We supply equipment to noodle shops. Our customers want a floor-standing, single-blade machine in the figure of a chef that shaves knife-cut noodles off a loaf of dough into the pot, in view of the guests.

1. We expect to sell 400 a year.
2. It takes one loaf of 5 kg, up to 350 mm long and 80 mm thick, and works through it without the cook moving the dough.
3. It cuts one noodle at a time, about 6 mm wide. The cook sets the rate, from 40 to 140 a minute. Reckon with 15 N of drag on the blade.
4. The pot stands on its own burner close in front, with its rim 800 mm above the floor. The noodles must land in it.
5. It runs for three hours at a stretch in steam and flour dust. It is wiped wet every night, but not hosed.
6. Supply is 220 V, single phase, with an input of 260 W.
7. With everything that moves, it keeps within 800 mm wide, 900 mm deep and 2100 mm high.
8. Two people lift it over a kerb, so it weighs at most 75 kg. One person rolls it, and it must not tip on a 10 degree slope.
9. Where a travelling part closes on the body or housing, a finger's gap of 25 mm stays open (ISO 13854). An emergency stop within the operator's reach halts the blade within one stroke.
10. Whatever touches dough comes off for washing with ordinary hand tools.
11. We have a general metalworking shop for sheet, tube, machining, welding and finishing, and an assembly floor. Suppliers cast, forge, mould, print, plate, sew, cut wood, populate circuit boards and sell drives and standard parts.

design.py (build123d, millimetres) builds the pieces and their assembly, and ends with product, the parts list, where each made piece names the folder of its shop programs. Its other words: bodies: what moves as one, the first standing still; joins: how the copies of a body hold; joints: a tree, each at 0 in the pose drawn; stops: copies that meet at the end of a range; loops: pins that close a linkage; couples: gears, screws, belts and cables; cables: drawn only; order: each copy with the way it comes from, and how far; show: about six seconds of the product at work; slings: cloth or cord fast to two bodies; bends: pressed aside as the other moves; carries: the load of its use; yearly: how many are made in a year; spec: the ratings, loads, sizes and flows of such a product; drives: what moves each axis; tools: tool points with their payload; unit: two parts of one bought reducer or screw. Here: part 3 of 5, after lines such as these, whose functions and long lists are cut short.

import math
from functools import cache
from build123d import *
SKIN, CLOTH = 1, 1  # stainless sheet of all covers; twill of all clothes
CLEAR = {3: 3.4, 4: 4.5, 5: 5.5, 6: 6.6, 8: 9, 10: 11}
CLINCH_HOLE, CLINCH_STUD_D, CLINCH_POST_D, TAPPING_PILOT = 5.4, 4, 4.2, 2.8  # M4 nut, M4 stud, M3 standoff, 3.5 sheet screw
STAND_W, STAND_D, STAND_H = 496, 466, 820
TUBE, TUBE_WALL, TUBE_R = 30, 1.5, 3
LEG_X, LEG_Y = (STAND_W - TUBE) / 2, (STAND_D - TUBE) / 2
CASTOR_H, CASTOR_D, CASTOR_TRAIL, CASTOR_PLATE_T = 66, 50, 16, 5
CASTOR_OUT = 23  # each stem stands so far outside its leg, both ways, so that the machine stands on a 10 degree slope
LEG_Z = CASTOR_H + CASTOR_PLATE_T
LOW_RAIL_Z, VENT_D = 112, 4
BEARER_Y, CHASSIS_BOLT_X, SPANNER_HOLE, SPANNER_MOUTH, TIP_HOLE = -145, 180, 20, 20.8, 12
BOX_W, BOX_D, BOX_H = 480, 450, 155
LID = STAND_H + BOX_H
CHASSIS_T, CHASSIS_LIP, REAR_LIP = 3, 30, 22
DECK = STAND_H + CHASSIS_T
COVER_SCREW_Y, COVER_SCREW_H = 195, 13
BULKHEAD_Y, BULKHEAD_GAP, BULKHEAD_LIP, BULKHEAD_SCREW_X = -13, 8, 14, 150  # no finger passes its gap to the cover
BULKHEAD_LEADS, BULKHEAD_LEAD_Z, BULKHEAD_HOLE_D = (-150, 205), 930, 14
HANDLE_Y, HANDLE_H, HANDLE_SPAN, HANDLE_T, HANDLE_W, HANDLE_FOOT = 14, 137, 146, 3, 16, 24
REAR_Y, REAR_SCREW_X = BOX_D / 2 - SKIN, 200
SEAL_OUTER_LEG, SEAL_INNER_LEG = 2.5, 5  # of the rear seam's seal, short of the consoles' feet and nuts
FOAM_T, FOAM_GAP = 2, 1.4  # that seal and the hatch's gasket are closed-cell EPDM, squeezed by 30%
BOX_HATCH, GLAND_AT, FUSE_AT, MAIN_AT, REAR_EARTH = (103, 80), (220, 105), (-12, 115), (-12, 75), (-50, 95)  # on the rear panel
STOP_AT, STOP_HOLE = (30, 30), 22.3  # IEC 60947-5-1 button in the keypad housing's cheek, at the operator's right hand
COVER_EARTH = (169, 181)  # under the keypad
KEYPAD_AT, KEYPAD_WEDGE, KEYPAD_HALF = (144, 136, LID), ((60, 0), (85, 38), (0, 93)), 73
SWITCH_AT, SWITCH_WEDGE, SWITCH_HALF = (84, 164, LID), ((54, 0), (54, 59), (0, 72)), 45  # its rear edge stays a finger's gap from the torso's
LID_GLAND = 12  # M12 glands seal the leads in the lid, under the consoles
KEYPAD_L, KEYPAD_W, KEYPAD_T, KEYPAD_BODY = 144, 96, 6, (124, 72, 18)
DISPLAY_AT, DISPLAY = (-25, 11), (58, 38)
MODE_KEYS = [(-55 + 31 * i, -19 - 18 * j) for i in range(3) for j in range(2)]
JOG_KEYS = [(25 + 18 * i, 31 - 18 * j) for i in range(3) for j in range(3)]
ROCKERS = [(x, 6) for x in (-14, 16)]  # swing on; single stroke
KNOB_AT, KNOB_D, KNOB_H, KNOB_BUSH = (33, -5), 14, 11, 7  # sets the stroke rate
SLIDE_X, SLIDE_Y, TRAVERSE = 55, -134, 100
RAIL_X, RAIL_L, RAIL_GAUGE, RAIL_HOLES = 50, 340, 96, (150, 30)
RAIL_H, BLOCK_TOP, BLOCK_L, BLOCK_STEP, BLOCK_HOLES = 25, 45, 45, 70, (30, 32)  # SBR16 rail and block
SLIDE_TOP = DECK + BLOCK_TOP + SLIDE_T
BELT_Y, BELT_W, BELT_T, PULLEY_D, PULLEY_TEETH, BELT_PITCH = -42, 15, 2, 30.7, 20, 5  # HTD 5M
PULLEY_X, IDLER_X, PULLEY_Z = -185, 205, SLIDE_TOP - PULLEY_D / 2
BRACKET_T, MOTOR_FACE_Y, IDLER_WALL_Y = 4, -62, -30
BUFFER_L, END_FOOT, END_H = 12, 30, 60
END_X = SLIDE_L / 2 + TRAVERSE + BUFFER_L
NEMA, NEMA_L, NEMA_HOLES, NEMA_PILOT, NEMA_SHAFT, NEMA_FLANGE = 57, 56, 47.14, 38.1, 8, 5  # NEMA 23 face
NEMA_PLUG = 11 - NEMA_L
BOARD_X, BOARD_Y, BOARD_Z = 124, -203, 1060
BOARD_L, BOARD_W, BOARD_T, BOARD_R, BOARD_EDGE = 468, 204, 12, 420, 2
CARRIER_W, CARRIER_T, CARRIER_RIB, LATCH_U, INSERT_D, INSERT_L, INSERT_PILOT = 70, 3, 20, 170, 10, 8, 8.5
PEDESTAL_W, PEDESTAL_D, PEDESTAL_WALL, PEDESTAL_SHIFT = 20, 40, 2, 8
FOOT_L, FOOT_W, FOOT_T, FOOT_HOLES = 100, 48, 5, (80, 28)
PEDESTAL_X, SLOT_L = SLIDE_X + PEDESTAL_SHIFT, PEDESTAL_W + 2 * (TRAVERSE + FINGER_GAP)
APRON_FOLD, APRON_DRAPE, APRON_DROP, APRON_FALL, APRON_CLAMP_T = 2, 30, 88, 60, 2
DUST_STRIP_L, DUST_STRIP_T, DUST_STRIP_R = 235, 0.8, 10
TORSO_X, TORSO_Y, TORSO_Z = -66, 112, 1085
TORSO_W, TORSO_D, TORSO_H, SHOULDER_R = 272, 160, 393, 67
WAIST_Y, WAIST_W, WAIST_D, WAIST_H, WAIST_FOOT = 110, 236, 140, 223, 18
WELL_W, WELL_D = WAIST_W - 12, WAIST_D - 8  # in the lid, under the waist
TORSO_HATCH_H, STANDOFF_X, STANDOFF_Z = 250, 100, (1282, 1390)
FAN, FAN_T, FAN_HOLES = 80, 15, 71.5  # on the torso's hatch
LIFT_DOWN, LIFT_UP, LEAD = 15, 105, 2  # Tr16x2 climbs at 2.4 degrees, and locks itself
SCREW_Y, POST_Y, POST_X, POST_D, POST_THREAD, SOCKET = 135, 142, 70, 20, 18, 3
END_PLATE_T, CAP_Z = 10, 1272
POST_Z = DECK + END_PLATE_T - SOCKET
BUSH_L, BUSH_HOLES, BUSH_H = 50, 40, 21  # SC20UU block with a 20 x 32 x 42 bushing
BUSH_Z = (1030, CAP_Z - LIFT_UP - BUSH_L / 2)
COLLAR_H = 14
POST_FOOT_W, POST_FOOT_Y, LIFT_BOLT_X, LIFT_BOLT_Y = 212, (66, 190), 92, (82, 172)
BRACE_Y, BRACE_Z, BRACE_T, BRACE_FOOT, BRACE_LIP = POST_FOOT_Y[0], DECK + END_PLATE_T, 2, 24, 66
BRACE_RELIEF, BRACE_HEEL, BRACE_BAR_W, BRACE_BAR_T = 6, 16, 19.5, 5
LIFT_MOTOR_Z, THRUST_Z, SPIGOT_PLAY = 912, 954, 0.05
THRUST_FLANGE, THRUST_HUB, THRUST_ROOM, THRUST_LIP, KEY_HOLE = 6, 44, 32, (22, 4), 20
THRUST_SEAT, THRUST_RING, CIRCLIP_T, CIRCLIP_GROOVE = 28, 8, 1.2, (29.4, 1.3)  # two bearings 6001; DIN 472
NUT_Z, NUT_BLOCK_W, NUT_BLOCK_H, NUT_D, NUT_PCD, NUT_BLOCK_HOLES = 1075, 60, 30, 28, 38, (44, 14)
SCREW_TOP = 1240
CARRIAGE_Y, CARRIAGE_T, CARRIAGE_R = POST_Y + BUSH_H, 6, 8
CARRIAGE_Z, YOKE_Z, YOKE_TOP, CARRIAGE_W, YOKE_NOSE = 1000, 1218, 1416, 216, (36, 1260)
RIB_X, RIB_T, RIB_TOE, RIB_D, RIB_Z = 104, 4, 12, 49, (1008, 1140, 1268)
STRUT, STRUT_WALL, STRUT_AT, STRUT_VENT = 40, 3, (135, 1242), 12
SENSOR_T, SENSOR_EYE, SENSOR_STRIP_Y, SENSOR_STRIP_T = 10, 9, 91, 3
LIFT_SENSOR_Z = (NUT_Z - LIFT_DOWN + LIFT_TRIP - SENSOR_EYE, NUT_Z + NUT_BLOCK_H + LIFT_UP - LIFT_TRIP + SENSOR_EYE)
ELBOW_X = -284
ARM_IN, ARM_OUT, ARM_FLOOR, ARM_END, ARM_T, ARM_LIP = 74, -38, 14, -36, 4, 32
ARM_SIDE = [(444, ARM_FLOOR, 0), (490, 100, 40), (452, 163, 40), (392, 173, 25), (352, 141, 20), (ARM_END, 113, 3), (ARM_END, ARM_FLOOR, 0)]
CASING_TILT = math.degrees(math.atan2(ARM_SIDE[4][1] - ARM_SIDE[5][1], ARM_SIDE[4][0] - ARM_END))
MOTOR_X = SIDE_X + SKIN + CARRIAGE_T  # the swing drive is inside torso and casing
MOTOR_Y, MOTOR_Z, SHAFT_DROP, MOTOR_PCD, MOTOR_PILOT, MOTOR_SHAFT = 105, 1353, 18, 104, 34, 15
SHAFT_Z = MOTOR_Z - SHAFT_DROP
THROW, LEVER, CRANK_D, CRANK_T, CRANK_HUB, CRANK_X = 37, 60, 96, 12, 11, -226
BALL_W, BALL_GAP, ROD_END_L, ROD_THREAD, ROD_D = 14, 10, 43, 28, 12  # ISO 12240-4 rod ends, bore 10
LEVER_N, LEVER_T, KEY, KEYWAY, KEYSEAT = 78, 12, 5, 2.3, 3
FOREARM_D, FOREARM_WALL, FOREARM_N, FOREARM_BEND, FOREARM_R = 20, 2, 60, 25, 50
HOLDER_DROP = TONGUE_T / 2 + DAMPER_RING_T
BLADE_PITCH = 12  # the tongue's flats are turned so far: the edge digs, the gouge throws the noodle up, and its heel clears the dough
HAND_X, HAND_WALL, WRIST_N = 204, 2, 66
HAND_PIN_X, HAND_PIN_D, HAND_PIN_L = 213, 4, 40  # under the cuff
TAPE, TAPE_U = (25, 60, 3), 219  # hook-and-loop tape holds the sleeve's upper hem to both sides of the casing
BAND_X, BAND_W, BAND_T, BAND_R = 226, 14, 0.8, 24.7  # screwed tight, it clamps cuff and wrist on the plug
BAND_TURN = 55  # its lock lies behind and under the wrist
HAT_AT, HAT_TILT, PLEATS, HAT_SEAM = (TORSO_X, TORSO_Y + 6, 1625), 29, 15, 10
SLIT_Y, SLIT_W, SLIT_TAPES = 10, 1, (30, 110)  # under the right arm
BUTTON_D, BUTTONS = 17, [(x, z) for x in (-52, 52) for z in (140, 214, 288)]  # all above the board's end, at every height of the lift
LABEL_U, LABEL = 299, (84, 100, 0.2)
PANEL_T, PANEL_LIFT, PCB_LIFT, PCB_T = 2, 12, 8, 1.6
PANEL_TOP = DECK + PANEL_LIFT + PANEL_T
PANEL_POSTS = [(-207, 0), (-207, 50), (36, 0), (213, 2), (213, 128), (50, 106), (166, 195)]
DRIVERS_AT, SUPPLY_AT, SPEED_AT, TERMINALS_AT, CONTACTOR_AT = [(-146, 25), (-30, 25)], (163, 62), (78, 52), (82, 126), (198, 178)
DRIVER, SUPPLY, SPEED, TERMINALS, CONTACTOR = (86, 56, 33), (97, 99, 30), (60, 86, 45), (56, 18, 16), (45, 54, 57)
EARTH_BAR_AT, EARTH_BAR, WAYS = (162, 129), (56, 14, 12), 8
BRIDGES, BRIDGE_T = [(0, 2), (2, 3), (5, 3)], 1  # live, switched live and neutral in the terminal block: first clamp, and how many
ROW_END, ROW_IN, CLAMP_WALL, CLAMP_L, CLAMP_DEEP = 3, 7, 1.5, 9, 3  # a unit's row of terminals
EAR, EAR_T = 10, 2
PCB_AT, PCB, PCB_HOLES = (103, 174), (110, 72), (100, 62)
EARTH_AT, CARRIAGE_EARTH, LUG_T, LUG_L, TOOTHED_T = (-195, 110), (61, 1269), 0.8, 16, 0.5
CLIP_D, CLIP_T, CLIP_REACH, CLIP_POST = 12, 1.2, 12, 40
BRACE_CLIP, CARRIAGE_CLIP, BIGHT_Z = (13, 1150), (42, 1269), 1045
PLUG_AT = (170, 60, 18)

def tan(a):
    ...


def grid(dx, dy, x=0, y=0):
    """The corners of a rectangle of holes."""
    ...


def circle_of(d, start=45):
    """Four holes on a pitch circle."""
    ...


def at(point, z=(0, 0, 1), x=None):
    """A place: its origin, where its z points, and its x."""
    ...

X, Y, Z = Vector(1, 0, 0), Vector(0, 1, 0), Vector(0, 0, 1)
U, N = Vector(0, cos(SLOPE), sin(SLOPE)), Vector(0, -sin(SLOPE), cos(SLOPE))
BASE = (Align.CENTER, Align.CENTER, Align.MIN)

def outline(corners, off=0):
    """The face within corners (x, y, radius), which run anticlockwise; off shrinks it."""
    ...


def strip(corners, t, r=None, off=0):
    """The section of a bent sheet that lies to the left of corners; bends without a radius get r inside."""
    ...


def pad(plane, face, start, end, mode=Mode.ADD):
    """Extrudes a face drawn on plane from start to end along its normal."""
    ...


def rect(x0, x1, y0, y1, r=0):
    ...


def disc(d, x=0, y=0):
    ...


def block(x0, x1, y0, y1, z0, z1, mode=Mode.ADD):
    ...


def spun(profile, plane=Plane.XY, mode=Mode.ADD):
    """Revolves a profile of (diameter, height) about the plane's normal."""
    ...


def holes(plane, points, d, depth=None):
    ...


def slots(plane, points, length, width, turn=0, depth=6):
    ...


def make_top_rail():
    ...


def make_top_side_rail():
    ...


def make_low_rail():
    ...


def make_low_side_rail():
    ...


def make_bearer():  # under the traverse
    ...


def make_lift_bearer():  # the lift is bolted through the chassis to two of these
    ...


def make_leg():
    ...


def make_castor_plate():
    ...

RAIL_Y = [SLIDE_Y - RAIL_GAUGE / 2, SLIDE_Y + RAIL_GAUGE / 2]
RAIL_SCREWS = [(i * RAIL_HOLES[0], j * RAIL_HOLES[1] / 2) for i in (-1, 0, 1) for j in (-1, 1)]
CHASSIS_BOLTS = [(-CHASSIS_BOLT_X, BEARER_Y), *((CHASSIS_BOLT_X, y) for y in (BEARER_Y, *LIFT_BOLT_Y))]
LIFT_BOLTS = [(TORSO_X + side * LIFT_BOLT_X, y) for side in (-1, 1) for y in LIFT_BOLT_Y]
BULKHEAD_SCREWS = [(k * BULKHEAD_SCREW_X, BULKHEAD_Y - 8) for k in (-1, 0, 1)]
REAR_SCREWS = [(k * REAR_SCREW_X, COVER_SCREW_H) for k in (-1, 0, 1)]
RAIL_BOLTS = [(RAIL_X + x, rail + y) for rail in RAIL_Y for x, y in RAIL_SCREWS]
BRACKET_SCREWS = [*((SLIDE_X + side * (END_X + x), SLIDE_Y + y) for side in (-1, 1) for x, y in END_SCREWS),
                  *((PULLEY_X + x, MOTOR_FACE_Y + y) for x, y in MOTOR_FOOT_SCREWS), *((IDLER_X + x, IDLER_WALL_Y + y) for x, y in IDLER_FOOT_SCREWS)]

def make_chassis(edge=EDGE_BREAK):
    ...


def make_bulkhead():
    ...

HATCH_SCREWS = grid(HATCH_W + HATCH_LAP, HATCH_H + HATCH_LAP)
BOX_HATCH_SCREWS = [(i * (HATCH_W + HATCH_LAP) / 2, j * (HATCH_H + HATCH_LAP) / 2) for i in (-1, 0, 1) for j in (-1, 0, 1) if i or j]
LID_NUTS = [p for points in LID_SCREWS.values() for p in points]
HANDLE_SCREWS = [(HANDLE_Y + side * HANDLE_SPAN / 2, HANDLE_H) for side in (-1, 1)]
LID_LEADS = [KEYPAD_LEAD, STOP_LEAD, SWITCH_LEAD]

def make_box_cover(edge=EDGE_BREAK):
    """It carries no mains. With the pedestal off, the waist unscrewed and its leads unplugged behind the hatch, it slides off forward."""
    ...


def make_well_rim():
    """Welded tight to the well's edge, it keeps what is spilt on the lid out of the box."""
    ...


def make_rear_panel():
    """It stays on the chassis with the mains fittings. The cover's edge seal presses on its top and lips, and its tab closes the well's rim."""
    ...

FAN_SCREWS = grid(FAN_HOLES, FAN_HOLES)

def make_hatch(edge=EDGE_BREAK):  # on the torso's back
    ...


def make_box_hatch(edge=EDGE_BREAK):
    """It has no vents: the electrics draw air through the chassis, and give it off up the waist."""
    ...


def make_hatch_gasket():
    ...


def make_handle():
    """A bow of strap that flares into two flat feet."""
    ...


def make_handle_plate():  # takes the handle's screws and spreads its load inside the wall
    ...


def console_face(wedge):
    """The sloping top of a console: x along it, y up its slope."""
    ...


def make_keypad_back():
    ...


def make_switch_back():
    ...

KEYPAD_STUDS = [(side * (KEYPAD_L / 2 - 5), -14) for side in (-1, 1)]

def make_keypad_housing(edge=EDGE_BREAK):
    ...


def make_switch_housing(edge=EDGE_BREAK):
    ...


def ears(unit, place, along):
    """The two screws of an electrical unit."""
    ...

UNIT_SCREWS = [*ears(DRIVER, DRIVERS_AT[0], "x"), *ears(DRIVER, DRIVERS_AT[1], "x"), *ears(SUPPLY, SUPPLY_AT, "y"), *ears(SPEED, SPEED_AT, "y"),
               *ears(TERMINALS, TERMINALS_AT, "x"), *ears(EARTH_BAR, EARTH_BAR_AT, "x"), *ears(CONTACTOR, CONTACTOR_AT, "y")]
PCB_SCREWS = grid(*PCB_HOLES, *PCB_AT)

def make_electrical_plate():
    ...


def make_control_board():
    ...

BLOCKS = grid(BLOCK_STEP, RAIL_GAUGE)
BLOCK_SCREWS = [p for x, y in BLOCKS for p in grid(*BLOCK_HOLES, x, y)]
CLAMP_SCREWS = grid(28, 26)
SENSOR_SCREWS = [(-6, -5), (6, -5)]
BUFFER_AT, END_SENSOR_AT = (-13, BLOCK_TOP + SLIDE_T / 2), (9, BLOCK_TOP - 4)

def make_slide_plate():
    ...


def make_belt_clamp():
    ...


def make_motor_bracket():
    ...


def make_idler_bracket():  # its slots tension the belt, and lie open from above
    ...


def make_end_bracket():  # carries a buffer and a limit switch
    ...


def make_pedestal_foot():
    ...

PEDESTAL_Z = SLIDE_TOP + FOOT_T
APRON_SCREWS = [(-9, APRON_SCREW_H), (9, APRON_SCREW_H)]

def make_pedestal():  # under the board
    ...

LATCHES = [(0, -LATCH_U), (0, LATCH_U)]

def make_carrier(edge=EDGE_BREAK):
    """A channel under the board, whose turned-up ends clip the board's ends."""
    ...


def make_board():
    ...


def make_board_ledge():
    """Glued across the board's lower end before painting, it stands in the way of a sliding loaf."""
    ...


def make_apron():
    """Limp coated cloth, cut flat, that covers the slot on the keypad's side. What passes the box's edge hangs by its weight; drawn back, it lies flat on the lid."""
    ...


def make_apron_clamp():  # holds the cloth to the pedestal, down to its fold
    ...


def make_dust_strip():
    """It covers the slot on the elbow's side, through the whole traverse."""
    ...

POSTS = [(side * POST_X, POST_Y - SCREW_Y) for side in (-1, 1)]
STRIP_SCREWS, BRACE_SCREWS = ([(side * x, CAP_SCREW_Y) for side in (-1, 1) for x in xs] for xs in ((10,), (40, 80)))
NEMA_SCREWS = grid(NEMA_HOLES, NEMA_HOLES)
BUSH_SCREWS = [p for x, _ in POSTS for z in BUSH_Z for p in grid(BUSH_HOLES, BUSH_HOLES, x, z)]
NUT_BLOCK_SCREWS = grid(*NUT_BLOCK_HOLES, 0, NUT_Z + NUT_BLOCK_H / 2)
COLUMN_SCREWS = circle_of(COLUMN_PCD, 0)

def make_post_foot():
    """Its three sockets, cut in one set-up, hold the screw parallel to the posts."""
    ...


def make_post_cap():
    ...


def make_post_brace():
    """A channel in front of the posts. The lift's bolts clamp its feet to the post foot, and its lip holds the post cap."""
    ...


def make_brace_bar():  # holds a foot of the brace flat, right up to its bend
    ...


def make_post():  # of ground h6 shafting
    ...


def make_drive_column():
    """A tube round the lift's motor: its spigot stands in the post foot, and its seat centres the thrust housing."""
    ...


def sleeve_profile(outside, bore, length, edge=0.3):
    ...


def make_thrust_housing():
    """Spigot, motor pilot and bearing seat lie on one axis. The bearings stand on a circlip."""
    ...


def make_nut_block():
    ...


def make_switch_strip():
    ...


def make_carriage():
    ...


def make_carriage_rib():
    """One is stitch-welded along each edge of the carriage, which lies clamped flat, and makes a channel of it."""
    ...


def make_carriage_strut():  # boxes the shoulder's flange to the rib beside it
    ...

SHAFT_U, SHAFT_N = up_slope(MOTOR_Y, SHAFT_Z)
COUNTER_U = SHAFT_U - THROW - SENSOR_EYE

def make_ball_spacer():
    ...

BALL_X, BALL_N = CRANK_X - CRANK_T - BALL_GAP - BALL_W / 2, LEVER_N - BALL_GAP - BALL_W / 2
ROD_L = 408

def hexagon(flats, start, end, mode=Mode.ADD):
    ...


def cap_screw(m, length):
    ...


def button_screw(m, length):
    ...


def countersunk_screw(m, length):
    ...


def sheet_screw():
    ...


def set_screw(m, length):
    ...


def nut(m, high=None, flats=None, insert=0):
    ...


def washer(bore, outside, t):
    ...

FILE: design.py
def clinch_nut():
    with BuildPart() as piece:
        spun([(4, -0.9), (CLINCH_HOLE, -0.9), (CLINCH_HOLE, 0), (7.9, 0), (7.9, 2), (4, 2)])
    return piece.part


def blind_clinch_nut():
    with BuildPart() as piece:
        spun([(4, -0.9), (CLINCH_HOLE, -0.9), (CLINCH_HOLE, 0), (7.9, 0), (7.9, 2), (5.5, 2), (5.5, 7), (0, 7), (0, 6.2), (4, 6.2)])
    return piece.part


def clinch_stud(length):
    with BuildPart() as piece:
        spun([(0, 0), (CLINCH_STUD_D, 0), (CLINCH_STUD_D, length - 0.5), (CLINCH_STUD_D - 1, length), (0, length)])
    return piece.part


def clinch_post():
    return washer(3, CLINCH_POST_D, PANEL_T + PCB_LIFT)


def standoff(m, length, flats, stud):
    with BuildPart() as piece:
        hexagon(flats, 0, length)
        pad(Plane.XY, disc(m), -stud, 0)
        holes(Plane.XY.offset(length), [(0, 0)], m, min(length - 2, 2 * m))
    return piece.part


def key(length):
    with BuildPart() as piece:
        with BuildSketch(Plane.YZ):
            SlotOverall(length, KEY, rotation=90)
        extrude(amount=KEY)
    return piece.part


# ---------------------------------------------------------------- Bought units

def castor_fork():
    axle = CASTOR_D / 2 - CASTOR_H
    with BuildPart() as fork:
        spun([(0, 14), (10, 14), (10, 0), (26, 0), (26, -4), (36, -5), (36, -13), (0, -13)])
        for side in (-1, 1):
            pad(Plane.XZ, outline([(-14, -11), (CASTOR_TRAIL - 4, axle - 7, 6), (CASTOR_TRAIL + 10, axle - 7, 6), (14, -11)]), side * 10.5, side * 12.5)
        pad(Plane.XZ, disc(6, CASTOR_TRAIL, axle), -14, 14)
        block(10, CASTOR_TRAIL + 26, -8, 8, -13, -11)  # brake pedal
    return fork.part


def castor_wheel():
    with BuildPart() as wheel:
        spun([(6.1, -10), (20, -10), (22, -7), (38, -7), (40, -9), (CASTOR_D - 4, -9), (CASTOR_D, -5), (CASTOR_D, 5), (CASTOR_D - 4, 9), (40, 9), (38, 7), (22, 7), (20, 10), (6.1, 10)])
    return wheel.part


def supported_rail():
    with BuildPart() as rail:
        pad(Plane.YZ, outline([(-20, 0), (20, 0), (20, 5), (9, 5), (9, 9), (3, 15), (3, 19), (-3, 19), (-3, 15), (-9, 9), (-9, 5), (-20, 5)]), -RAIL_L / 2, RAIL_L / 2)
        pad(Plane.YZ, disc(16, 0, RAIL_H), -RAIL_L / 2, RAIL_L / 2)
        holes(Plane.XY, RAIL_SCREWS, CLEAR[5])
    return rail.part


def rail_block():
    with BuildPart() as piece:
        block(-BLOCK_L / 2, BLOCK_L / 2, -22.5, 22.5, 12, BLOCK_TOP)
        holes(Plane.YZ, [(0, RAIL_H)], 16.04)
        pad(Plane.YZ, outline([(-11, 12), (11, 12), (0, RAIL_H)]), -BLOCK_L, BLOCK_L, Mode.SUBTRACT)
        holes(Plane.XY.offset(BLOCK_TOP), grid(*BLOCK_HOLES), 5, 12)
    return piece.part


def stepper_case():
    h = NEMA / 2
    with BuildPart() as case:
        pad(Plane.XY, rect(-h, h, -h, h, 4), -NEMA_L, 0)
        for x, y in NEMA_SCREWS:
            pad(Plane.XY, disc(17, 1.1 * x, 1.1 * y), -NEMA_L, -NEMA_FLANGE, Mode.SUBTRACT)
        pad(Plane.XY, disc(NEMA_PILOT), 0, 1.6)
        block(h, h + 6, -8, 8, NEMA_PLUG - 5, NEMA_PLUG + 5)  # four-pole socket
        holes(Plane.XY, NEMA_SCREWS, 5.2)
        spun([(0, 6 - NEMA_L), (NEMA_SHAFT + 0.04, 6 - NEMA_L), (NEMA_SHAFT + 0.04, 14 - NEMA_L), (31, 14 - NEMA_L),
              (31, -12), (NEMA_SHAFT + 0.04, -12), (NEMA_SHAFT + 0.04, 2), (0, 2)], mode=Mode.SUBTRACT)
    return case.part


def stepper_rotor():
    with BuildPart() as rotor:
        spun([(0, 7 - NEMA_L), (NEMA_SHAFT, 7 - NEMA_L), (NEMA_SHAFT, 14.1 - NEMA_L), (30, 14.1 - NEMA_L),
              (30, -12.1), (NEMA_SHAFT, -12.1), (NEMA_SHAFT, 20.5), (NEMA_SHAFT - 1, 21), (0, 21)])
        block(3.5, 5, -4, 4, 5, 21, Mode.SUBTRACT)
    return rotor.part


def pulley(hub):
    """20 teeth of 5 mm pitch between two flanges."""
    w = BELT_W / 2 + 1
    with BuildPart() as piece:
        pad(Plane.XY, disc(PULLEY_D), -w, w)
        with PolarLocations(PULLEY_D / 2 - 0.6, PULLEY_TEETH):
            Cylinder(1.5, 2 * w, mode=Mode.SUBTRACT)
        for side in (-1, 1):
            pad(Plane.XY, disc(36), side * w, side * (w + 1))
        if hub:
            pad(Plane.XY, disc(22), -w - 1 - hub, -w - 1)
            holes(Plane.YZ.offset(11), [(0, -w - 1 - hub / 2)], 4, 8)
        Hole(NEMA_SHAFT / 2 if hub else 6.03)
    return piece.part


def idler_sleeve():
    with BuildPart() as sleeve:
        spun([(8.1, -12), (15, -12), (15, -9.6), (12, -9.6), (12, 9.6), (15, 9.6), (15, IDLER_WALL_Y - BELT_Y), (8.1, IDLER_WALL_Y - BELT_Y)])
    return sleeve.part


def belt():
    with BuildPart() as piece:
        with BuildSketch(Plane.XZ):
            SlotCenterToCenter(IDLER_X - PULLEY_X, PULLEY_D + 2 * BELT_T)
            SlotCenterToCenter(IDLER_X - PULLEY_X, PULLEY_D, mode=Mode.SUBTRACT)
        extrude(amount=BELT_W / 2, both=True)
    return piece.part


def buffer():
    with BuildPart() as piece:
        spun([(0, -6), (4, -6), (4, 0), (15, 0), (15, BUFFER_L - 2), (11, BUFFER_L), (0, BUFFER_L)])
    return piece.part


def proximity_switch():
    """Flat inductive switch: its eye lies in the broad top face, SENSOR_EYE along y; the lead leaves at -y."""
    with BuildPart() as piece:
        pad(Plane.XY, rect(-9, 9, -13, 17, 1.5), 0, SENSOR_T)
        holes(Plane.XY, SENSOR_SCREWS, 3.2)
        holes(Plane.XY.offset(SENSOR_T), SENSOR_SCREWS, 5.8, 3)
    return piece.part


def bushing_block():
    with BuildPart() as piece:
        pad(Plane.XY, outline([(-27, BUSH_H), (-27, -11), (-15, -11), (-12, -BUSH_H), (12, -BUSH_H), (15, -11), (27, -11), (27, BUSH_H)]), -BUSH_L / 2, BUSH_L / 2)
        Hole(POST_D / 2 + 0.02)
        holes(Plane.XZ.offset(-BUSH_H), grid(BUSH_HOLES, BUSH_HOLES), 6, 12)
    return piece.part


def shaft_collar():
    with BuildPart() as piece:
        spun(sleeve_profile(40, POST_D, COLLAR_H, 0.5))
        block(-0.8, 0.8, -20, 0, 0, COLLAR_H, Mode.SUBTRACT)
    return piece.part


def lead_screw():
    """From the lower bearing's underside."""
    top, seat = SCREW_TOP - THRUST_Z, 2 * THRUST_RING
    with BuildPart() as piece:
        spun([(0, -20), (8, -20), (8, -9), (12, -9), (12, seat), (16, seat), (16, top - 2), (12, top), (0, top)])
    return piece.part


def lead_nut():
    with BuildPart() as piece:
        spun([(16.05, -12), (48, -12), (48, 0), (NUT_D, 0), (NUT_D, 31), (NUT_D - 2, 32), (16.05, 32)])
        holes(Plane.XY, circle_of(NUT_PCD, 0), CLEAR[5])
    return piece.part


def lock_nut():
    with BuildPart() as piece:
        hexagon(18, -8, -2)
        pad(Plane.XY, disc(16), -2, 0)
        Hole(6)
    return piece.part


def circlip():
    with BuildPart() as piece:
        spun([(23.6, -CIRCLIP_T), (CIRCLIP_GROOVE[0], -CIRCLIP_T), (CIRCLIP_GROOVE[0], 0), (23.6, 0)])
        block(0, THRUST_SEAT, -3, 3, -CIRCLIP_T, 0, Mode.SUBTRACT)
    return piece.part


def coupling():
    with BuildPart() as piece:
        spun([(8, 0), (20, 0), (20, 9), (16, 9), (16, 16), (20, 16), (20, 25), (8, 25)])
    return piece.part


def gearmotor_case():
    """90 mm frame; z is the output shaft. Brake and tachogenerator lie under the cowl."""
    with BuildPart() as case:
        pad(Plane.XY, rect(-45, 45, SHAFT_DROP - 45, SHAFT_DROP + 45, 6), -72, 0)
        spun([(0, -72), (88, -72), (88, -165), (90, -165), (90, -240), (80, -245), (0, -245)], Plane((0, SHAFT_DROP, 0)))
        block(-20, 20, SHAFT_DROP + 40, SHAFT_DROP + 64, -150, -95)  # terminal box
        pad(Plane.XY, disc(MOTOR_PILOT), 0, 7)
        holes(Plane.XY, [(x, y + SHAFT_DROP) for x, y in circle_of(MOTOR_PCD)], 6, 16)
        spun([(0, -40), (MOTOR_SHAFT + 0.04, -40), (MOTOR_SHAFT + 0.04, -30), (41, -30), (41, -12), (MOTOR_SHAFT + 0.04, -12), (MOTOR_SHAFT + 0.04, 7), (0, 7)], mode=Mode.SUBTRACT)
    return case.part


def fan():
    with BuildPart() as piece:
        pad(Plane.XY, rect(-FAN / 2, FAN / 2, -FAN / 2, FAN / 2, 4), 0, FAN_T)
        Hole(FAN / 2 - 2)
        pad(Plane.XY, disc(30), 1, FAN_T)
        with Locations((0, 0, FAN_T / 2)), PolarLocations(FAN / 4 + 3, 7):
            Box(FAN / 4 + 3, 16, 1, rotation=(35, 0, 0))
        with Locations((0, 0, FAN_T - 1)), PolarLocations(0, 2):
            Box(FAN - 2, 4, 2)
        holes(Plane.XY, FAN_SCREWS, 4.3)
    return piece.part


MOTOR_KEY_L, MOTOR_KEY_Z = 18, 29

def gearmotor_shaft():
    with BuildPart() as shaft:
        spun([(0, -39), (MOTOR_SHAFT, -39), (MOTOR_SHAFT, -29.9), (40, -29.9), (40, -12.1), (MOTOR_SHAFT, -12.1), (MOTOR_SHAFT, 39.5), (MOTOR_SHAFT - 1, 40), (0, 40)])
        slots(Plane.YZ.offset(MOTOR_SHAFT / 2), [(0, MOTOR_KEY_Z)], MOTOR_KEY_L, KEY, 90, KEYSEAT)
    return shaft.part


def rod_end():
    """Its eye is round z; its shank points along x."""
    with BuildPart() as piece:
        Cylinder(14, 10.5)
        spun([(0, 0), (10, 0), (10, 12), (15, 18), (15, 36), (18, 37), (18, ROD_END_L), (0, ROD_END_L)], Plane.YZ)
        Sphere(9.53, mode=Mode.SUBTRACT)
        holes(Plane.YZ.offset(ROD_END_L), [(0, 0)], 10, 20)
    return piece.part


def rod_end_ball():
    with BuildPart() as ball:
        Sphere(9.5)
        Box(20, 20, BALL_W, mode=Mode.INTERSECT)
        Hole(5.01)
    return ball.part


def wood_insert():
    with BuildPart() as piece:
        spun([(6, 0), (INSERT_D, 0), (INSERT_D, INSERT_L), (6, INSERT_L)])
    return piece.part


def wing_screw():
    with BuildPart() as piece:
        spun([(0, -10), (6, -10), (6, 0), (13, 0), (11, 8), (0, 8)])
        pad(Plane.XZ, outline([(-5, 1), (5, 1), (17, 12, 4), (10, 19, 3), (0, 7), (-10, 19, 3), (-17, 12, 4)]), -1.2, 1.2)
    return piece.part


def keypad_case():
    with BuildPart() as case:
        pad(Plane.XY, rect(-KEYPAD_L / 2, KEYPAD_L / 2, -KEYPAD_W / 2, KEYPAD_W / 2, 3), 0, KEYPAD_T)
        chamfer(case.faces().sort_by(Axis.Z)[-1].edges(), 1)
        w, h, deep = KEYPAD_BODY
        pad(Plane.XY, rect(-w / 2, w / 2, -h / 2, h / 2, 4), -deep, 0)
        with Locations((*DISPLAY_AT, KEYPAD_T)):
            Box(*DISPLAY, 4, mode=Mode.SUBTRACT)
        holes(Plane.XY, KEYPAD_STUDS, 3, 5)
    return case.part


def flat_part(w, h, t, r):
    with BuildPart() as piece:
        pad(Plane.XY, rect(-w / 2, w / 2, -h / 2, h / 2, r), 0, t)
    return piece.part


def rocker_switch():
    with BuildPart() as piece:
        block(-10.5, 10.5, -7.5, 7.5, 0, 2)
        block(-9.5, 9.5, -6.35, 6.35, -11, 0)
        block(-3.9, 3.9, -2.4, 2.4, -17, -11)
        pad(Plane.XZ, outline([(-8, 2), (8, 2), (8, 5), (0, 3), (-8, 3)]), -5, 5)
    return piece.part


def panel_fitting(profile):
    """A round part through a wall, whose outer face is z = 0."""
    with BuildPart() as piece:
        spun(profile)
    return piece.part


def speed_knob():
    with BuildPart() as knob:
        spun([(6, 0), (KNOB_D, 0), (KNOB_D, KNOB_H - 1), (KNOB_D - 2, KNOB_H), (0, KNOB_H), (0, KNOB_H - 2), (6, KNOB_H - 2)])
        block(-0.4, 0.4, 1, KNOB_D, KNOB_H - 0.4, KNOB_H, Mode.SUBTRACT)  # pointer
    return knob.part


def clamp_pitch(size, ways):
    return (size[0] - 2 * ROW_END) / ways


def clamps(size, ways):
    """The floor of each terminal of a unit."""
    return [((k - (ways - 1) / 2) * clamp_pitch(size, ways), size[1] / 2 - ROW_IN, size[2] - CLAMP_DEEP) for k in range(ways)]


def electrical_unit(size, along, ways):
    """A case on two ears, with a row of screw terminals in pockets on top."""
    # The case has its catalogue size; ears and terminals are the same on all
    w, d, h = size
    with BuildPart() as unit:
        Box(w, d, h, align=BASE)
        with Locations(*ears(size, (0, 0), along)):
            Box(EAR + 0.2, EAR + 0.2, EAR_T, align=BASE)
        holes(Plane.XY, ears(size, (0, 0), along), CLEAR[4], EAR_T)
        with Locations(*clamps(size, ways)):
            Box(clamp_pitch(size, ways) - CLAMP_WALL, CLAMP_L, CLAMP_DEEP, align=BASE, mode=Mode.SUBTRACT)
    return unit.part


BRIDGE_PLACES = [Pos(*clamps(TERMINALS, WAYS)[first]) for first, _ in BRIDGES]


@cache
def terminal_bridge(ways):
    """The copper bar under clamps that are bridged, from the first of them."""
    pitch = clamp_pitch(TERMINALS, WAYS)
    with BuildPart() as bridge:
        block((CLAMP_WALL - pitch) / 2, ways * pitch - (CLAMP_WALL + pitch) / 2, -CLAMP_L / 2, CLAMP_L / 2, -BRIDGE_T, 0)
    return bridge.part


def terminal_block():
    case, bridges = electrical_unit(TERMINALS, "x", WAYS), [place * terminal_bridge(ways) for place, (_, ways) in zip(BRIDGE_PLACES, BRIDGES)]
    with BuildPart() as piece:
        add(case)
        add(bridges, mode=Mode.SUBTRACT)
    return piece.part


def grommet(hole, grip, bore):
    """Its groove runs from z = 0 down to -grip."""
    with BuildPart() as piece:
        half = [(bore, 1.5), (hole + 1, 1.5), (hole + 2.5, 0), (hole, 0)]
        spun(half + [(d, -grip - z) for d, z in half[::-1]])
    return piece.part


def lid_gland():
    with BuildPart() as gland:
        spun([(0, -8), (LID_GLAND, -8), (LID_GLAND, 5.5), (16.8, 5.5), (16.8, 16), (LID_GLAND, 22), (0, 22)])
        hexagon(15, 0, 3.5)
        Hole(2)
    return gland.part


def edge_seal(side):
    """A U on the cover's rear edge: up one side wall, and along the lid to the well's rim. Its inner leg is cut off where it passes the chassis."""
    w, end, plane = BOX_W / 2, side * TORSO_X + WELL_W / 2 + SKIN, Plane((0, 0, 0), X * side, -Y * side)
    edge = [(w, 0), (w, BOX_H, 2 * SKIN), (end, BOX_H)]
    section = [(w + FOAM_T, 0), (w + FOAM_T, BOX_H + FOAM_T, 2 * SKIN + FOAM_T), (end, BOX_H + FOAM_T),
               (end, BOX_H - SKIN - FOAM_T), (w - SKIN - FOAM_T, BOX_H - SKIN - FOAM_T), (w - SKIN - FOAM_T, CHASSIS_LIP + 1), (w, CHASSIS_LIP + 1), (w, 0)]
    with BuildPart() as seal:
        pad(plane, outline(section), -side * FOAM_T, side * SEAL_INNER_LEG)
        pad(plane, strip(edge, SKIN), 0, side * SEAL_OUTER_LEG, Mode.SUBTRACT)
        pad(plane, strip(edge, SKIN + FOAM_T, off=-FOAM_T), side * SEAL_OUTER_LEG, side * SEAL_INNER_LEG, Mode.SUBTRACT)
    return seal.part


def ring_lug():
    """Its barrel points along x."""
    with BuildPart() as lug:
        pad(Plane.XY, disc(8), 0, LUG_T)
        block(0, LUG_L, -2, 2, 0, LUG_T)
        pad(Plane.YZ, disc(4.6, 0, 2.3), 7, LUG_L)
        holes(Plane.XY, [(0, 0)], 4.3, 1)
    return lug.part


def p_clip():
    """Its screw stands along z, and the cables run along y."""
    r = CLIP_D / 2 + CLIP_T
    with BuildPart() as clip:
        block(-5, CLIP_REACH, -5, 5, 0, 2 * CLIP_T)
        pad(Plane.XZ, disc(2 * r, CLIP_REACH, r), -5, 5)
        holes(Plane.XZ, [(CLIP_REACH, r)], CLIP_D)
        holes(Plane.XY, [(0, 0)], 4.3)
    return clip.part


def band_lock():
    """The worm's housing, on the band toward -z."""
    seat = -BAND_R - BAND_T
    with BuildPart() as lock:
        block(1, BAND_W - 1, -7, 7, seat - 8, seat)
        pad(Plane.XZ, disc(7, BAND_W / 2, seat - 4), -11, -7)
    return lock.part


def spring_pin():
    return washer(HAND_PIN_D - 1.6, HAND_PIN_D, HAND_PIN_L)


def mains_plug():
    """GB 1002, three flat pins, with a residual-current breaker in its body; the cord leaves along y."""
    with BuildPart() as plug:
        pad(Plane.XY, outline([(-25, -62, 4), (25, -62, 4), (25, 0, 8), (6, 12, 4), (6, 24), (-6, 24), (-6, 12, 4), (-25, 0, 8)]), -18, 18)
        for x in (-9, 9):  # test and reset
            block(x - 5, x + 5, -40, -30, 18, 20)
        for x, z, turn, long in ((0, 6, 0, 21), (-6.8, -4, -30, 18), (6.8, -4, 30, 18)):
            with Locations(Location((x, -62 - long / 2, z), (0, turn, 0))):
                Box(1.5, long, 6.4)
    return plug.part


def jacket_button():
    with BuildPart() as piece:
        spun([(0, 0), (BUTTON_D - 2, 0), (BUTTON_D, 1.5), (BUTTON_D - 1, 3), (BUTTON_D - 4, 3), (BUTTON_D - 6, 2), (0, 2)])
        holes(Plane.XY, grid(3.5, 3.5), 1.5)
    return piece.part


# ---------------------------------------------------------------- Places

ARM = at((ELBOW_X, BOARD_Y, BOARD_Z), N, X)
TORSO = Location((TORSO_X, TORSO_Y, TORSO_Z))
LIFT = Location((TORSO_X, SCREW_Y, 0))
SLIDE = Location((SLIDE_X, SLIDE_Y, 0))
CARRIER = at((SLIDE_X, BOARD_Y, BOARD_Z), N, X) * Pos(0, 0, -BOARD_T)
KEYPAD = Location(KEYPAD_AT) * Location(console_face(KEYPAD_WEDGE))
SWITCHES = Location(SWITCH_AT) * Location(console_face(SWITCH_WEDGE))
WRIST = ARM * Location((BAND_X, 0, WRIST_N), (BAND_TURN, 0, 0))
HAT_PLACE = Location(HAT_AT, (-HAT_TILT, 0, 0))
GEARMOTOR = at((MOTOR_X, MOTOR_Y, SHAFT_Z), -X, -Y)
TRAVERSE_MOTOR = at((PULLEY_X, MOTOR_FACE_Y, PULLEY_Z), Y, Z)
LIFT_MOTOR = LIFT * at((0, 0, LIFT_MOTOR_Z), Z, -Y)
KNIFE = ARM * Location((0, 0, FOREARM_N), (BLADE_PITCH, 0, 0))
HOLDER = KNIFE * Pos(0, 0, -HOLDER_DROP)
IDLER = at((IDLER_X, BELT_Y, PULLEY_Z), Y, Z)
ENDS = [SLIDE * Rot(0, 0, turn) * Pos(END_X, 0, DECK) for turn in (180, 0)]
END_SENSORS = [end * at((0, *END_SENSOR_AT), -X, -Y) for end in ENDS]
LIFT_SENSORS = [at((TORSO_X, SENSOR_STRIP_Y + SENSOR_STRIP_T, z), Y, X * way) for z, way in zip(LIFT_SENSOR_Z, (-1, 1))]
COUNTER = ARM * at((ARM_IN - ARM_T, COUNTER_U, SHAFT_N), -X, Z)
REAR = lambda x, z: at((x, REAR_Y, STAND_H + z), Y, X)
STOP = Location(KEYPAD_AT) * at((STOP_AT[0], KEYPAD_HALF, STOP_AT[1]), Y, X)
KNOB = SWITCHES * Pos(*KNOB_AT)
STUDS = [at((*COVER_EARTH, LID), Z, -Y), REAR(*REAR_EARTH) * Rot(0, 0, -90)]
EARTHS = [at((*EARTH_AT, DECK), Z, -Y), at((MOTOR_X, *CARRIAGE_EARTH), X, Z), *(stud * Location((0, 0, -SKIN), (180, 0, 0)) for stud in STUDS)]
CLIP_SEAT = at((MOTOR_X, *CARRIAGE_CLIP), X, Y)
CLIPS = [*(at((TORSO_X + side * BRACE_CLIP[0], BRACE_Y, BRACE_CLIP[1]), -Y, X * side) for side in (1, -1)), CLIP_SEAT * Pos(0, 0, CLIP_POST)]
TAPES = [*(ARM * at((x, TAPE_U, WRIST_N), X * way, Y) for x, way in ((ARM_IN, 1), (ARM_OUT, -1))), *(TORSO * at((-TORSO_W / 2 - CLOTH, SLIT_Y, z), -X, Z) for z in SLIT_TAPES)]
HATCHES = [REAR(*BOX_HATCH), TORSO * at((0, TORSO_D / 2, TORSO_HATCH_H), Y, X)]
HATCH_SEATS = list(zip(HATCHES, (BOX_HATCH_SCREWS, HATCH_SCREWS), (FOAM_GAP, 0)))
CORNERS = grid(2 * LEG_X, 2 * LEG_Y)
FEET = [Location((x, y, CASTOR_H), (0, 0, turn)) for (x, y), turn in zip(CORNERS, (180, 90, 270, 0))]
CASTORS = [foot * Location((CASTOR_OUT, CASTOR_OUT, 0), (0, 0, 225)) for foot in FEET]  # trailing inward, where they give least support
HANDLES = [at((side * BOX_W / 2, HANDLE_Y, STAND_H + HANDLE_H), Z, -Y * side) for side in (-1, 1)]
LABEL_PLACE = ARM * Location(((ARM_IN + ARM_OUT) / 2, LABEL_U, ARM_SIDE[5][1] + (LABEL_U - ARM_END) * tan(CASING_TILT)), (CASING_TILT, 0, 0))

# The crank pin lies one rod's length from the lever's ball.
LEVER_BALL = (ARM * Pos(LEVER, 0, BALL_N)).position
CRANK_CENTRE = Vector(BALL_X, MOTOR_Y, SHAFT_Z)
TOWARD = Vector(0, LEVER_BALL.Y - MOTOR_Y, LEVER_BALL.Z - SHAFT_Z)
CRANK_ANGLE = math.degrees(math.acos(((LEVER_BALL - CRANK_CENTRE).length ** 2 + THROW ** 2 - ROD_L ** 2) / (2 * THROW * TOWARD.length)))
PIN_WAY = TOWARD.normalized().rotate(Axis.X, -CRANK_ANGLE)
CRANK_BALL = CRANK_CENTRE + PIN_WAY * THROW
ROD_WAY = (CRANK_BALL - LEVER_BALL).normalized()
CRANK = at((CRANK_X, MOTOR_Y, SHAFT_Z), -X, PIN_WAY)
MOTOR_SHAFT_PLACE = at((MOTOR_X, MOTOR_Y, SHAFT_Z), -X, PIN_WAY)
square_to_rod = lambda v: v - ROD_WAY * v.dot(ROD_WAY)
ROD_ENDS = [at(CRANK_BALL, square_to_rod(-X), -ROD_WAY), at(LEVER_BALL, square_to_rod(N), ROD_WAY)]


def on(place, points, z=0, flip=False):
    """Places at points of a face; flipped, their z points into it."""
    return [place * Location((x, y, z), (180 * flip, 0, 0)) for x, y in points]


WORLD = Location()

if __name__ == "__main__":
    top_rail, top_side_rail, bearer, leg, castor_plate = make_top_rail(), make_top_side_rail(), make_bearer(), make_leg(), make_castor_plate()
    cross_rail, side_rail, lift_bearer, handle, handle_plate = make_low_rail(), make_low_side_rail(), make_lift_bearer(), make_handle(), make_handle_plate()
    rib, brace_bar, blind_clinch, gland = make_carriage_rib(), make_brace_bar(), blind_clinch_nut(), lid_gland()
    end_bracket, post, ball_spacer, tape = make_end_bracket(), make_post(), make_ball_spacer(), flat_part(*TAPE, 2)
    fork, wheel, rail, rail_slider, bush, collar, rubber = castor_fork(), castor_wheel(), supported_rail(), rail_block(), bushing_block(), shaft_collar(), buffer()
    case, rotor, sensor, clinch, ball, eye = stepper_case(), stepper_rotor(), proximity_switch(), clinch_nut(), rod_end_ball(), rod_end()
    panel_post, torso_post = standoff(4, PANEL_LIFT, 7, 4), standoff(6, TORSO_Y + TORSO_D / 2 - SKIN - CARRIAGE_Y - CARRIAGE_T, 10, 6)
    rocker, insert, wing, button = rocker_switch(), wood_insert(), wing_screw(), jacket_button()
    mode_key, jog_key, driver = flat_part(20, 12, 1, 2), flat_part(13, 13, 1, 2), electrical_unit(DRIVER, "x", 12)
    assembly = Compound(children=[
        *[Rot(0, 0, a) * Pos(0, -LEG_Y, STAND_H - TUBE / 2) * top_rail for a in (0, 180)],  # Top rail
        *[Rot(0, 0, a) * Pos(0, -LEG_X, STAND_H - TUBE / 2) * top_side_rail for a in (-90, 90)],  # Top side rail
        Pos(0, BEARER_Y, STAND_H - TUBE / 2) * bearer,  # Bearer-1
        *[Pos(0, y, STAND_H - TUBE / 2) * lift_bearer for y in LIFT_BOLT_Y],  # Lift bearer
        *[place * leg for place in on(WORLD, CORNERS, LEG_Z)],  # Leg
        *[Rot(0, 0, a) * Pos(0, -LEG_Y, LOW_RAIL_Z) * cross_rail for a in (0, 180)],  # Low rail
        *[Rot(0, 0, a) * Pos(0, -LEG_X, LOW_RAIL_Z) * side_rail for a in (-90, 90)],  # Low side rail
        *[foot * castor_plate for foot in FEET],  # Castor plate
        *[place * Location((0, 0, CASTOR_PLATE_T), (0, 0, 30)) * nut(10, 8, 17) for place in CASTORS],  # Weld nut
        *[place * fork for place in CASTORS],  # Castor fork
        *[place * at((CASTOR_TRAIL, 0, CASTOR_D / 2 - CASTOR_H), Y) * wheel for place in CASTORS],  # Castor wheel
        Pos(0, 0, STAND_H) * make_chassis(),  # Chassis-1
        *[place * cap_screw(8, 20) for place in on(WORLD, CHASSIS_BOLTS, DECK)],  # Chassis bolt
        *[place * nut(8, insert=2.4) for place in on(WORLD, CHASSIS_BOLTS, STAND_H - TUBE_WALL, True)],  # Chassis nut

        *[Pos(RAIL_X, y, DECK) * rail for y in RAIL_Y],  # Traverse rail
        *[place * cap_screw(5, 16) for place in on(WORLD, RAIL_BOLTS, DECK + 5)],  # Rail screw
        *[place * nut(5, insert=1.5) for place in on(WORLD, RAIL_BOLTS, STAND_H, True)],  # Rail nut
        *[place * rail_slider for place in on(SLIDE, BLOCKS, DECK)],  # Rail block
        SLIDE * Pos(0, 0, DECK + BLOCK_TOP) * make_slide_plate(),  # Slide plate-1
        *[place * cap_screw(5, 16) for place in on(SLIDE, BLOCK_SCREWS, SLIDE_TOP)],  # Block screw
        *[end * end_bracket for end in ENDS],  # End bracket
        *[end * at((0, *BUFFER_AT), -X) * rubber for end in ENDS],  # Buffer
        Pos(PULLEY_X, MOTOR_FACE_Y, DECK) * make_motor_bracket(),  # Motor bracket-1
        Pos(IDLER_X, IDLER_WALL_Y, DECK) * make_idler_bracket(),  # Idler bracket-1
        *[place * cap_screw(4, 8) for place in on(WORLD, BRACKET_SCREWS, DECK + BRACKET_T)],  # Bracket screw
        *[place * case for place in (TRAVERSE_MOTOR, LIFT_MOTOR)],  # Stepper case
        *[place * rotor for place in (TRAVERSE_MOTOR, LIFT_MOTOR)],  # Stepper rotor
        *[place * cap_screw(5, 16) for motor in (TRAVERSE_MOTOR, LIFT_MOTOR) for place in on(motor, NEMA_SCREWS, -NEMA_FLANGE, True)],  # Stepper screw
        *[place * nut(5, insert=1.5) for place in on(TRAVERSE_MOTOR, NEMA_SCREWS, BRACKET_T)],  # Stepper nut
        at((PULLEY_X, BELT_Y, PULLEY_Z), Y, Z) * pulley(6),  # Drive pulley-1
        at((PULLEY_X, BELT_Y - BELT_W / 2 - 5, PULLEY_Z + NEMA_SHAFT / 2 + 5.5)) * set_screw(4, 6),  # Pulley set screw-1
        IDLER * pulley(0),  # Idler pulley-1
        IDLER * idler_sleeve(),  # Idler sleeve-1
        IDLER * Location((0, 0, -12), (180, 0, 0)) * button_screw(8, 40),  # Idler bolt-1
        at((IDLER_X, IDLER_WALL_Y + BRACKET_T, PULLEY_Z), Y) * nut(8, insert=2.4),  # Idler nut-1
        Pos((PULLEY_X + IDLER_X) / 2, BELT_Y, PULLEY_Z) * belt(),  # Belt-1
        Pos(SLIDE_X, BELT_Y, SLIDE_TOP + BELT_T) * make_belt_clamp(),  # Belt clamp-1
        *[place * cap_screw(4, 12) for place in on(Pos(SLIDE_X, BELT_Y), CLAMP_SCREWS, SLIDE_TOP + BELT_T + BRACKET_T)],  # Clamp screw
        SLIDE * Pos(0, 0, SLIDE_TOP) * make_pedestal_foot(),  # Pedestal foot-1
        Pos(PEDESTAL_X, SLIDE_Y, PEDESTAL_Z) * make_pedestal(),  # Pedestal-1
        *[place * cap_screw(6, 12) for place in on(SLIDE, grid(*FOOT_HOLES), PEDESTAL_Z)],  # Pedestal screw
        Pos(PEDESTAL_X + PEDESTAL_W / 2, SLIDE_Y, LID) * make_apron(),  # Apron-1
        Pos(PEDESTAL_X - PEDESTAL_W / 2, SLIDE_Y, LID) * make_dust_strip(),  # Dust strip-1
        Pos(PEDESTAL_X + PEDESTAL_W / 2 + CLOTH, SLIDE_Y, LID) * make_apron_clamp(),  # Apron clamp-1
        *[at((PEDESTAL_X + way * (PEDESTAL_W / 2 + grip), SLIDE_Y + y, LID + z), X * way) * sheet_screw() for way, grip in ((1, CLOTH + APRON_CLAMP_T), (-1, DUST_STRIP_T)) for y, z in APRON_SCREWS],  # Apron screw
        CARRIER * make_carrier(),  # Carrier-1
        CARRIER * Pos(BOARD_X - SLIDE_X, 0, 0) * make_board(),  # Board-1
        CARRIER * Pos(BOARD_X - SLIDE_X, 0, BOARD_T) * make_board_ledge(),  # Board ledge-1
        *[place * insert for place in on(CARRIER, LATCHES)],  # Board insert
        *[place * wing for place in on(CARRIER, LATCHES, -CARRIER_T, True)],  # Wing screw

        LIFT * Pos(0, 0, DECK) * make_post_foot(),  # Post foot-1
        *[place * post for place in on(LIFT, POSTS, POST_Z)],  # Post
        *[place * countersunk_screw(8, 20) for place in on(LIFT, POSTS, DECK, True)],  # Post foot screw
        *[place * collar for place in on(LIFT, POSTS, BUSH_Z[0] - BUSH_L / 2 - LIFT_DOWN - COLLAR_H)],  # Stop collar
        *[place * bush for z in BUSH_Z for place in on(LIFT, POSTS, z)],  # Bushing block
        LIFT * Pos(0, 0, CAP_Z) * make_post_cap(),  # Post cap-1
        *[place * cap_screw(8, 20) for place in on(LIFT, POSTS, CAP_Z + END_PLATE_T)],  # Post cap screw
        Pos(TORSO_X, BRACE_Y, BRACE_Z) * make_post_brace(),  # Post brace-1
        *[place * cap_screw(5, 12) for place in on(LIFT, BRACE_SCREWS, CAP_Z + END_PLATE_T + BRACE_T)],  # Brace screw
        *[Pos(TORSO_X + side * LIFT_BOLT_X, BRACE_Y, BRACE_Z + BRACE_T) * brace_bar for side in (-1, 1)],  # Brace bar
        *[place * cap_screw(8, 35) for place in on(WORLD, LIFT_BOLTS, BRACE_Z + BRACE_T + BRACE_BAR_T)],  # Lift bolt
        *[place * nut(8, insert=2.4) for place in on(WORLD, LIFT_BOLTS, STAND_H - TUBE_WALL, True)],  # Lift bolt nut
        LIFT * Pos(0, 0, POST_Z) * make_drive_column(),  # Drive column-1
        *[place * countersunk_screw(4, 16) for place in on(LIFT, COLUMN_SCREWS, DECK, True)],  # Column screw
        LIFT * Pos(0, 0, LIFT_MOTOR_Z) * make_thrust_housing(),  # Thrust housing-1
        *[place * cap_screw(4, 16) for place in on(LIFT, COLUMN_SCREWS, LIFT_MOTOR_Z + SOCKET + THRUST_FLANGE)],  # Thrust screw
        *[LIFT * Pos(0, 0, THRUST_Z + z) * washer(17.7, THRUST_SEAT, THRUST_RING) for z in (0, THRUST_RING)],  # Screw bearing outer
        *[LIFT * Pos(0, 0, THRUST_Z + z) * washer(12, 17.1, THRUST_RING) for z in (0, THRUST_RING)],  # Screw bearing inner
        LIFT * Pos(0, 0, THRUST_Z) * circlip(),  # Circlip-1
        LIFT * Pos(0, 0, THRUST_Z) * lead_screw(),  # Lead screw-1
        LIFT * Pos(0, 0, THRUST_Z) * lock_nut(),  # Screw lock nut-1
        LIFT_MOTOR * Pos(0, 0, 7.5) * coupling(),  # Coupling-1
        LIFT * Pos(0, 0, NUT_Z) * lead_nut(),  # Lead nut-1
        LIFT * Pos(0, 0, NUT_Z) * make_nut_block(),  # Nut block-1
        *[place * cap_screw(5, 20) for place in on(LIFT, circle_of(NUT_PCD, 0), NUT_Z - 12, True)],  # Lead nut screw
        LIFT * Pos(0, 0, CAP_Z + END_PLATE_T) * make_switch_strip(),  # Switch strip-1
        *[place * cap_screw(5, 12) for place in on(LIFT, STRIP_SCREWS, CAP_Z + END_PLATE_T + SENSOR_STRIP_T)],  # Strip screw
        *[place * sensor for place in END_SENSORS + LIFT_SENSORS],  # Limit switch
        COUNTER * sensor,  # Stroke counter-1
        *[place * cap_screw(3, 10) for seat in (*END_SENSORS, *LIFT_SENSORS, COUNTER) for place in on(seat, SENSOR_SCREWS, SENSOR_T - 3)],  # Sensor screw
        Pos(TORSO_X, CARRIAGE_Y, CARRIAGE_Z) * make_carriage(),  # Carriage-1
        *[Pos(TORSO_X + side * RIB_X, CARRIAGE_Y, CARRIAGE_Z) * rib for side in (-1, 1)],  # Carriage rib
        Pos(MOTOR_X, *STRUT_AT) * make_carriage_strut(),  # Carriage strut-1
        *[at((TORSO_X + x, CARRIAGE_Y + CARRIAGE_T, z), Y) * cap_screw(6, 16) for x, z in BUSH_SCREWS + NUT_BLOCK_SCREWS],  # Carriage screw

        Pos(0, BULKHEAD_Y, DECK) * make_bulkhead(),  # Bulkhead-1
        *[place * button_screw(4, 6) for place in on(WORLD, BULKHEAD_SCREWS, DECK + SKIN)],  # Bulkhead screw
        *[at((x, BULKHEAD_Y, BULKHEAD_LEAD_Z), -Y) * grommet(BULKHEAD_HOLE_D, SKIN, 10) for x in BULKHEAD_LEADS],  # Bulkhead grommet
        Pos(0, 0, PANEL_TOP - PANEL_T) * make_electrical_plate(),  # Electrical plate-1
        *[place * panel_post for place in on(WORLD, PANEL_POSTS, DECK)],  # Plate standoff
        *[place * button_screw(4, 8) for place in on(WORLD, PANEL_POSTS, PANEL_TOP)],  # Plate screw
        *[place * driver for place in on(WORLD, DRIVERS_AT, PANEL_TOP)],  # Stepper driver
        Pos(*SUPPLY_AT, PANEL_TOP) * electrical_unit(SUPPLY, "y", 7),  # Power supply-1
        Pos(*SPEED_AT, PANEL_TOP) * electrical_unit(SPEED, "y", 7),  # Speed controller-1
        Pos(*TERMINALS_AT, PANEL_TOP) * terminal_block(),  # Terminal block-1
        Pos(*TERMINALS_AT, PANEL_TOP) * BRIDGE_PLACES[0] * terminal_bridge(BRIDGES[0][1]),  # Short terminal bridge-1
        *[Pos(*TERMINALS_AT, PANEL_TOP) * place * terminal_bridge(BRIDGES[1][1]) for place in BRIDGE_PLACES[1:]],  # Long terminal bridge
        Pos(*EARTH_BAR_AT, PANEL_TOP) * electrical_unit(EARTH_BAR, "x", WAYS),  # Earth bar-1
        Pos(*CONTACTOR_AT, PANEL_TOP) * electrical_unit(CONTACTOR, "y", 5),  # Contactor-1
        *[place * button_screw(4, 6) for place in on(WORLD, UNIT_SCREWS, PANEL_TOP + EAR_T)],  # Unit screw
        *[place * clinch for place in on(WORLD, UNIT_SCREWS, PANEL_TOP - PANEL_T, True)],  # Unit nut
        *[place * clinch_post() for place in on(WORLD, PCB_SCREWS, PANEL_TOP - PANEL_T)],  # Board standoff

        Pos(*PCB_AT, PANEL_TOP + PCB_LIFT) * make_control_board(),  # Control board-1
        *[place * button_screw(3, 6) for place in on(WORLD, PCB_SCREWS, PANEL_TOP + PCB_LIFT + PCB_T)],  # Control board screw
        *[place * washer(4.3, 8, TOOTHED_T) for place in EARTHS],  # Earth washer
        *[place * Pos(0, 0, TOOTHED_T) * ring_lug() for place in EARTHS],  # Earth lug
        *[place * Pos(0, 0, TOOTHED_T + LUG_T) * button_screw(4, 6) for place in EARTHS[:2]],  # Earth screw
        *[place * Rot(180, 0, 0) * clinch_stud(8) for place in STUDS],  # Earth stud
        *[place * Pos(0, 0, TOOTHED_T + LUG_T) * nut(4, insert=1.8) for place in EARTHS[2:]],  # Earth nut
        CLIP_SEAT * standoff(4, CLIP_POST, 7, 5),  # Clip standoff-1
        *[place * Location((0, 0, -BRACE_T), (180, 0, 0)) * clinch for place in CLIPS[:2]],  # Clip nut
        *[place * p_clip() for place in CLIPS],  # Cable clip
        *[place * Pos(0, 0, 2 * CLIP_T) * button_screw(4, 8) for place in CLIPS],  # Clip screw
        Location(PLUG_AT) * mains_plug(),  # Mains plug-1

        Pos(0, 0, STAND_H) * make_rear_panel(),  # Rear panel-1
        *[REAR(x, z) * button_screw(4, 6) for x, z in REAR_SCREWS],  # Rear panel screw
        REAR(*MAIN_AT) * Rot(0, 0, 90) * rocker,  # Main switch-1
        Pos(0, 0, STAND_H) * make_box_cover(),  # Box cover-1
        *[at((x * BOX_W / 2, y * COVER_SCREW_Y, STAND_H + COVER_SCREW_H), X * x) * button_screw(4, 6) for x, y in grid(2, 2)],  # Cover screw
        Pos(0, BOX_D / 2, STAND_H) * edge_seal(1),  # Long edge seal-1
        Pos(0, BOX_D / 2, STAND_H) * edge_seal(-1),  # Short edge seal-1
        Pos(TORSO_X, WAIST_Y, LID) * make_well_rim(),  # Well rim-1
        *[place * blind_clinch for place in on(WORLD, LID_NUTS, LID - SKIN, True)],  # Lid nut
        *[place * button_screw(4, 6) for place in on(WORLD, LID_NUTS, LID + SKIN)],  # Lid screw
        *[place * gland for place in on(WORLD, LID_LEADS, LID)],  # Lid gland
        *[place * nut(LID_GLAND, 5, 17) for place in on(WORLD, LID_LEADS, LID - SKIN, True)],  # Lid gland nut
        HATCHES[0] * Pos(0, 0, (FOAM_GAP - FOAM_T) / 2) * make_hatch_gasket(),  # Hatch gasket-1
        HATCHES[0] * Pos(0, 0, FOAM_GAP) * make_box_hatch(),  # Box hatch-1
        HATCHES[1] * make_hatch(),  # Hatch-1
        *[place * clinch for seat, screws, _ in HATCH_SEATS for place in on(seat, screws, -SKIN, True)],  # Hatch nut
        *[place * button_screw(4, 8) for seat, screws, gap in HATCH_SEATS for place in on(seat, screws, gap + SKIN)],  # Hatch screw
        HATCHES[1] * Rot(180, 0, 0) * fan(),  # Fan-1
        *[place * button_screw(4, 25) for place in on(HATCHES[1], FAN_SCREWS, SKIN)],  # Fan screw
        *[place * nut(4, insert=1.8) for place in on(HATCHES[1], FAN_SCREWS, -FAN_T, True)],  # Fan nut
        *[place * handle for place in HANDLES],  # Handle
        *[at((side * (BOX_W / 2 - SKIN), HANDLE_Y, STAND_H + HANDLE_H), -X * side, Y) * handle_plate for side in (-1, 1)],  # Handle plate
        *[at((side * (BOX_W / 2 + HANDLE_T), y, STAND_H + z), X * side) * button_screw(5, 8) for side in (-1, 1) for y, z in HANDLE_SCREWS],  # Handle screw
        Location(KEYPAD_AT) * make_keypad_housing(),  # Keypad housing-1
        Location(KEYPAD_AT) * make_keypad_back(),  # Keypad back-1
        KEYPAD * keypad_case(),  # Keypad-1
        KEYPAD * Pos(*DISPLAY_AT, KEYPAD_T - 2) * flat_part(*DISPLAY, 1.5, 0),  # Keypad display-1
        *[place * mode_key for place in on(KEYPAD, MODE_KEYS, KEYPAD_T)],  # Mode key
        *[place * jog_key for place in on(KEYPAD, JOG_KEYS, KEYPAD_T)],  # Jog key
        *[place * button_screw(3, 5) for place in on(KEYPAD, KEYPAD_STUDS, -SKIN, True)],  # Keypad screw
        Location(SWITCH_AT) * make_switch_housing(),  # Switch housing-1
        Location(SWITCH_AT) * make_switch_back(),  # Switch back-1
        *[place * Rot(0, 0, 90) * rocker for place in on(SWITCHES, ROCKERS)],  # Rocker switch
        KNOB * panel_fitting([(0, -10), (16, -10), (16, -SKIN), (KNOB_BUSH, -SKIN), (KNOB_BUSH, 3), (6, 3), (6, KNOB_H + 1.5), (0, KNOB_H + 1.5)]),  # Speed potentiometer-1
        KNOB * nut(KNOB_BUSH, 2, 10),  # Potentiometer nut-1
        KNOB * Pos(0, 0, 3.5) * speed_knob(),  # Speed knob-1
        STOP * panel_fitting([(0, -44), (22, -44), (22, 0), (30, 0), (30, 12), (20, 14), (20, 20), (40, 22), (38, 30), (0, 33)]),  # Stop button-1
        STOP * Pos(0, 0, -SKIN - 6) * nut(22, 6, 27),  # Stop button nut-1
        REAR(*FUSE_AT) * panel_fitting([(0, -24), (12, -24), (12, 0), (16, 0), (16, 3), (13, 3), (13, 10), (0, 10)]),  # Fuse holder-1
        REAR(*FUSE_AT) * Pos(0, 0, -SKIN - 3) * nut(12, 3, 15),  # Fuse holder nut-1
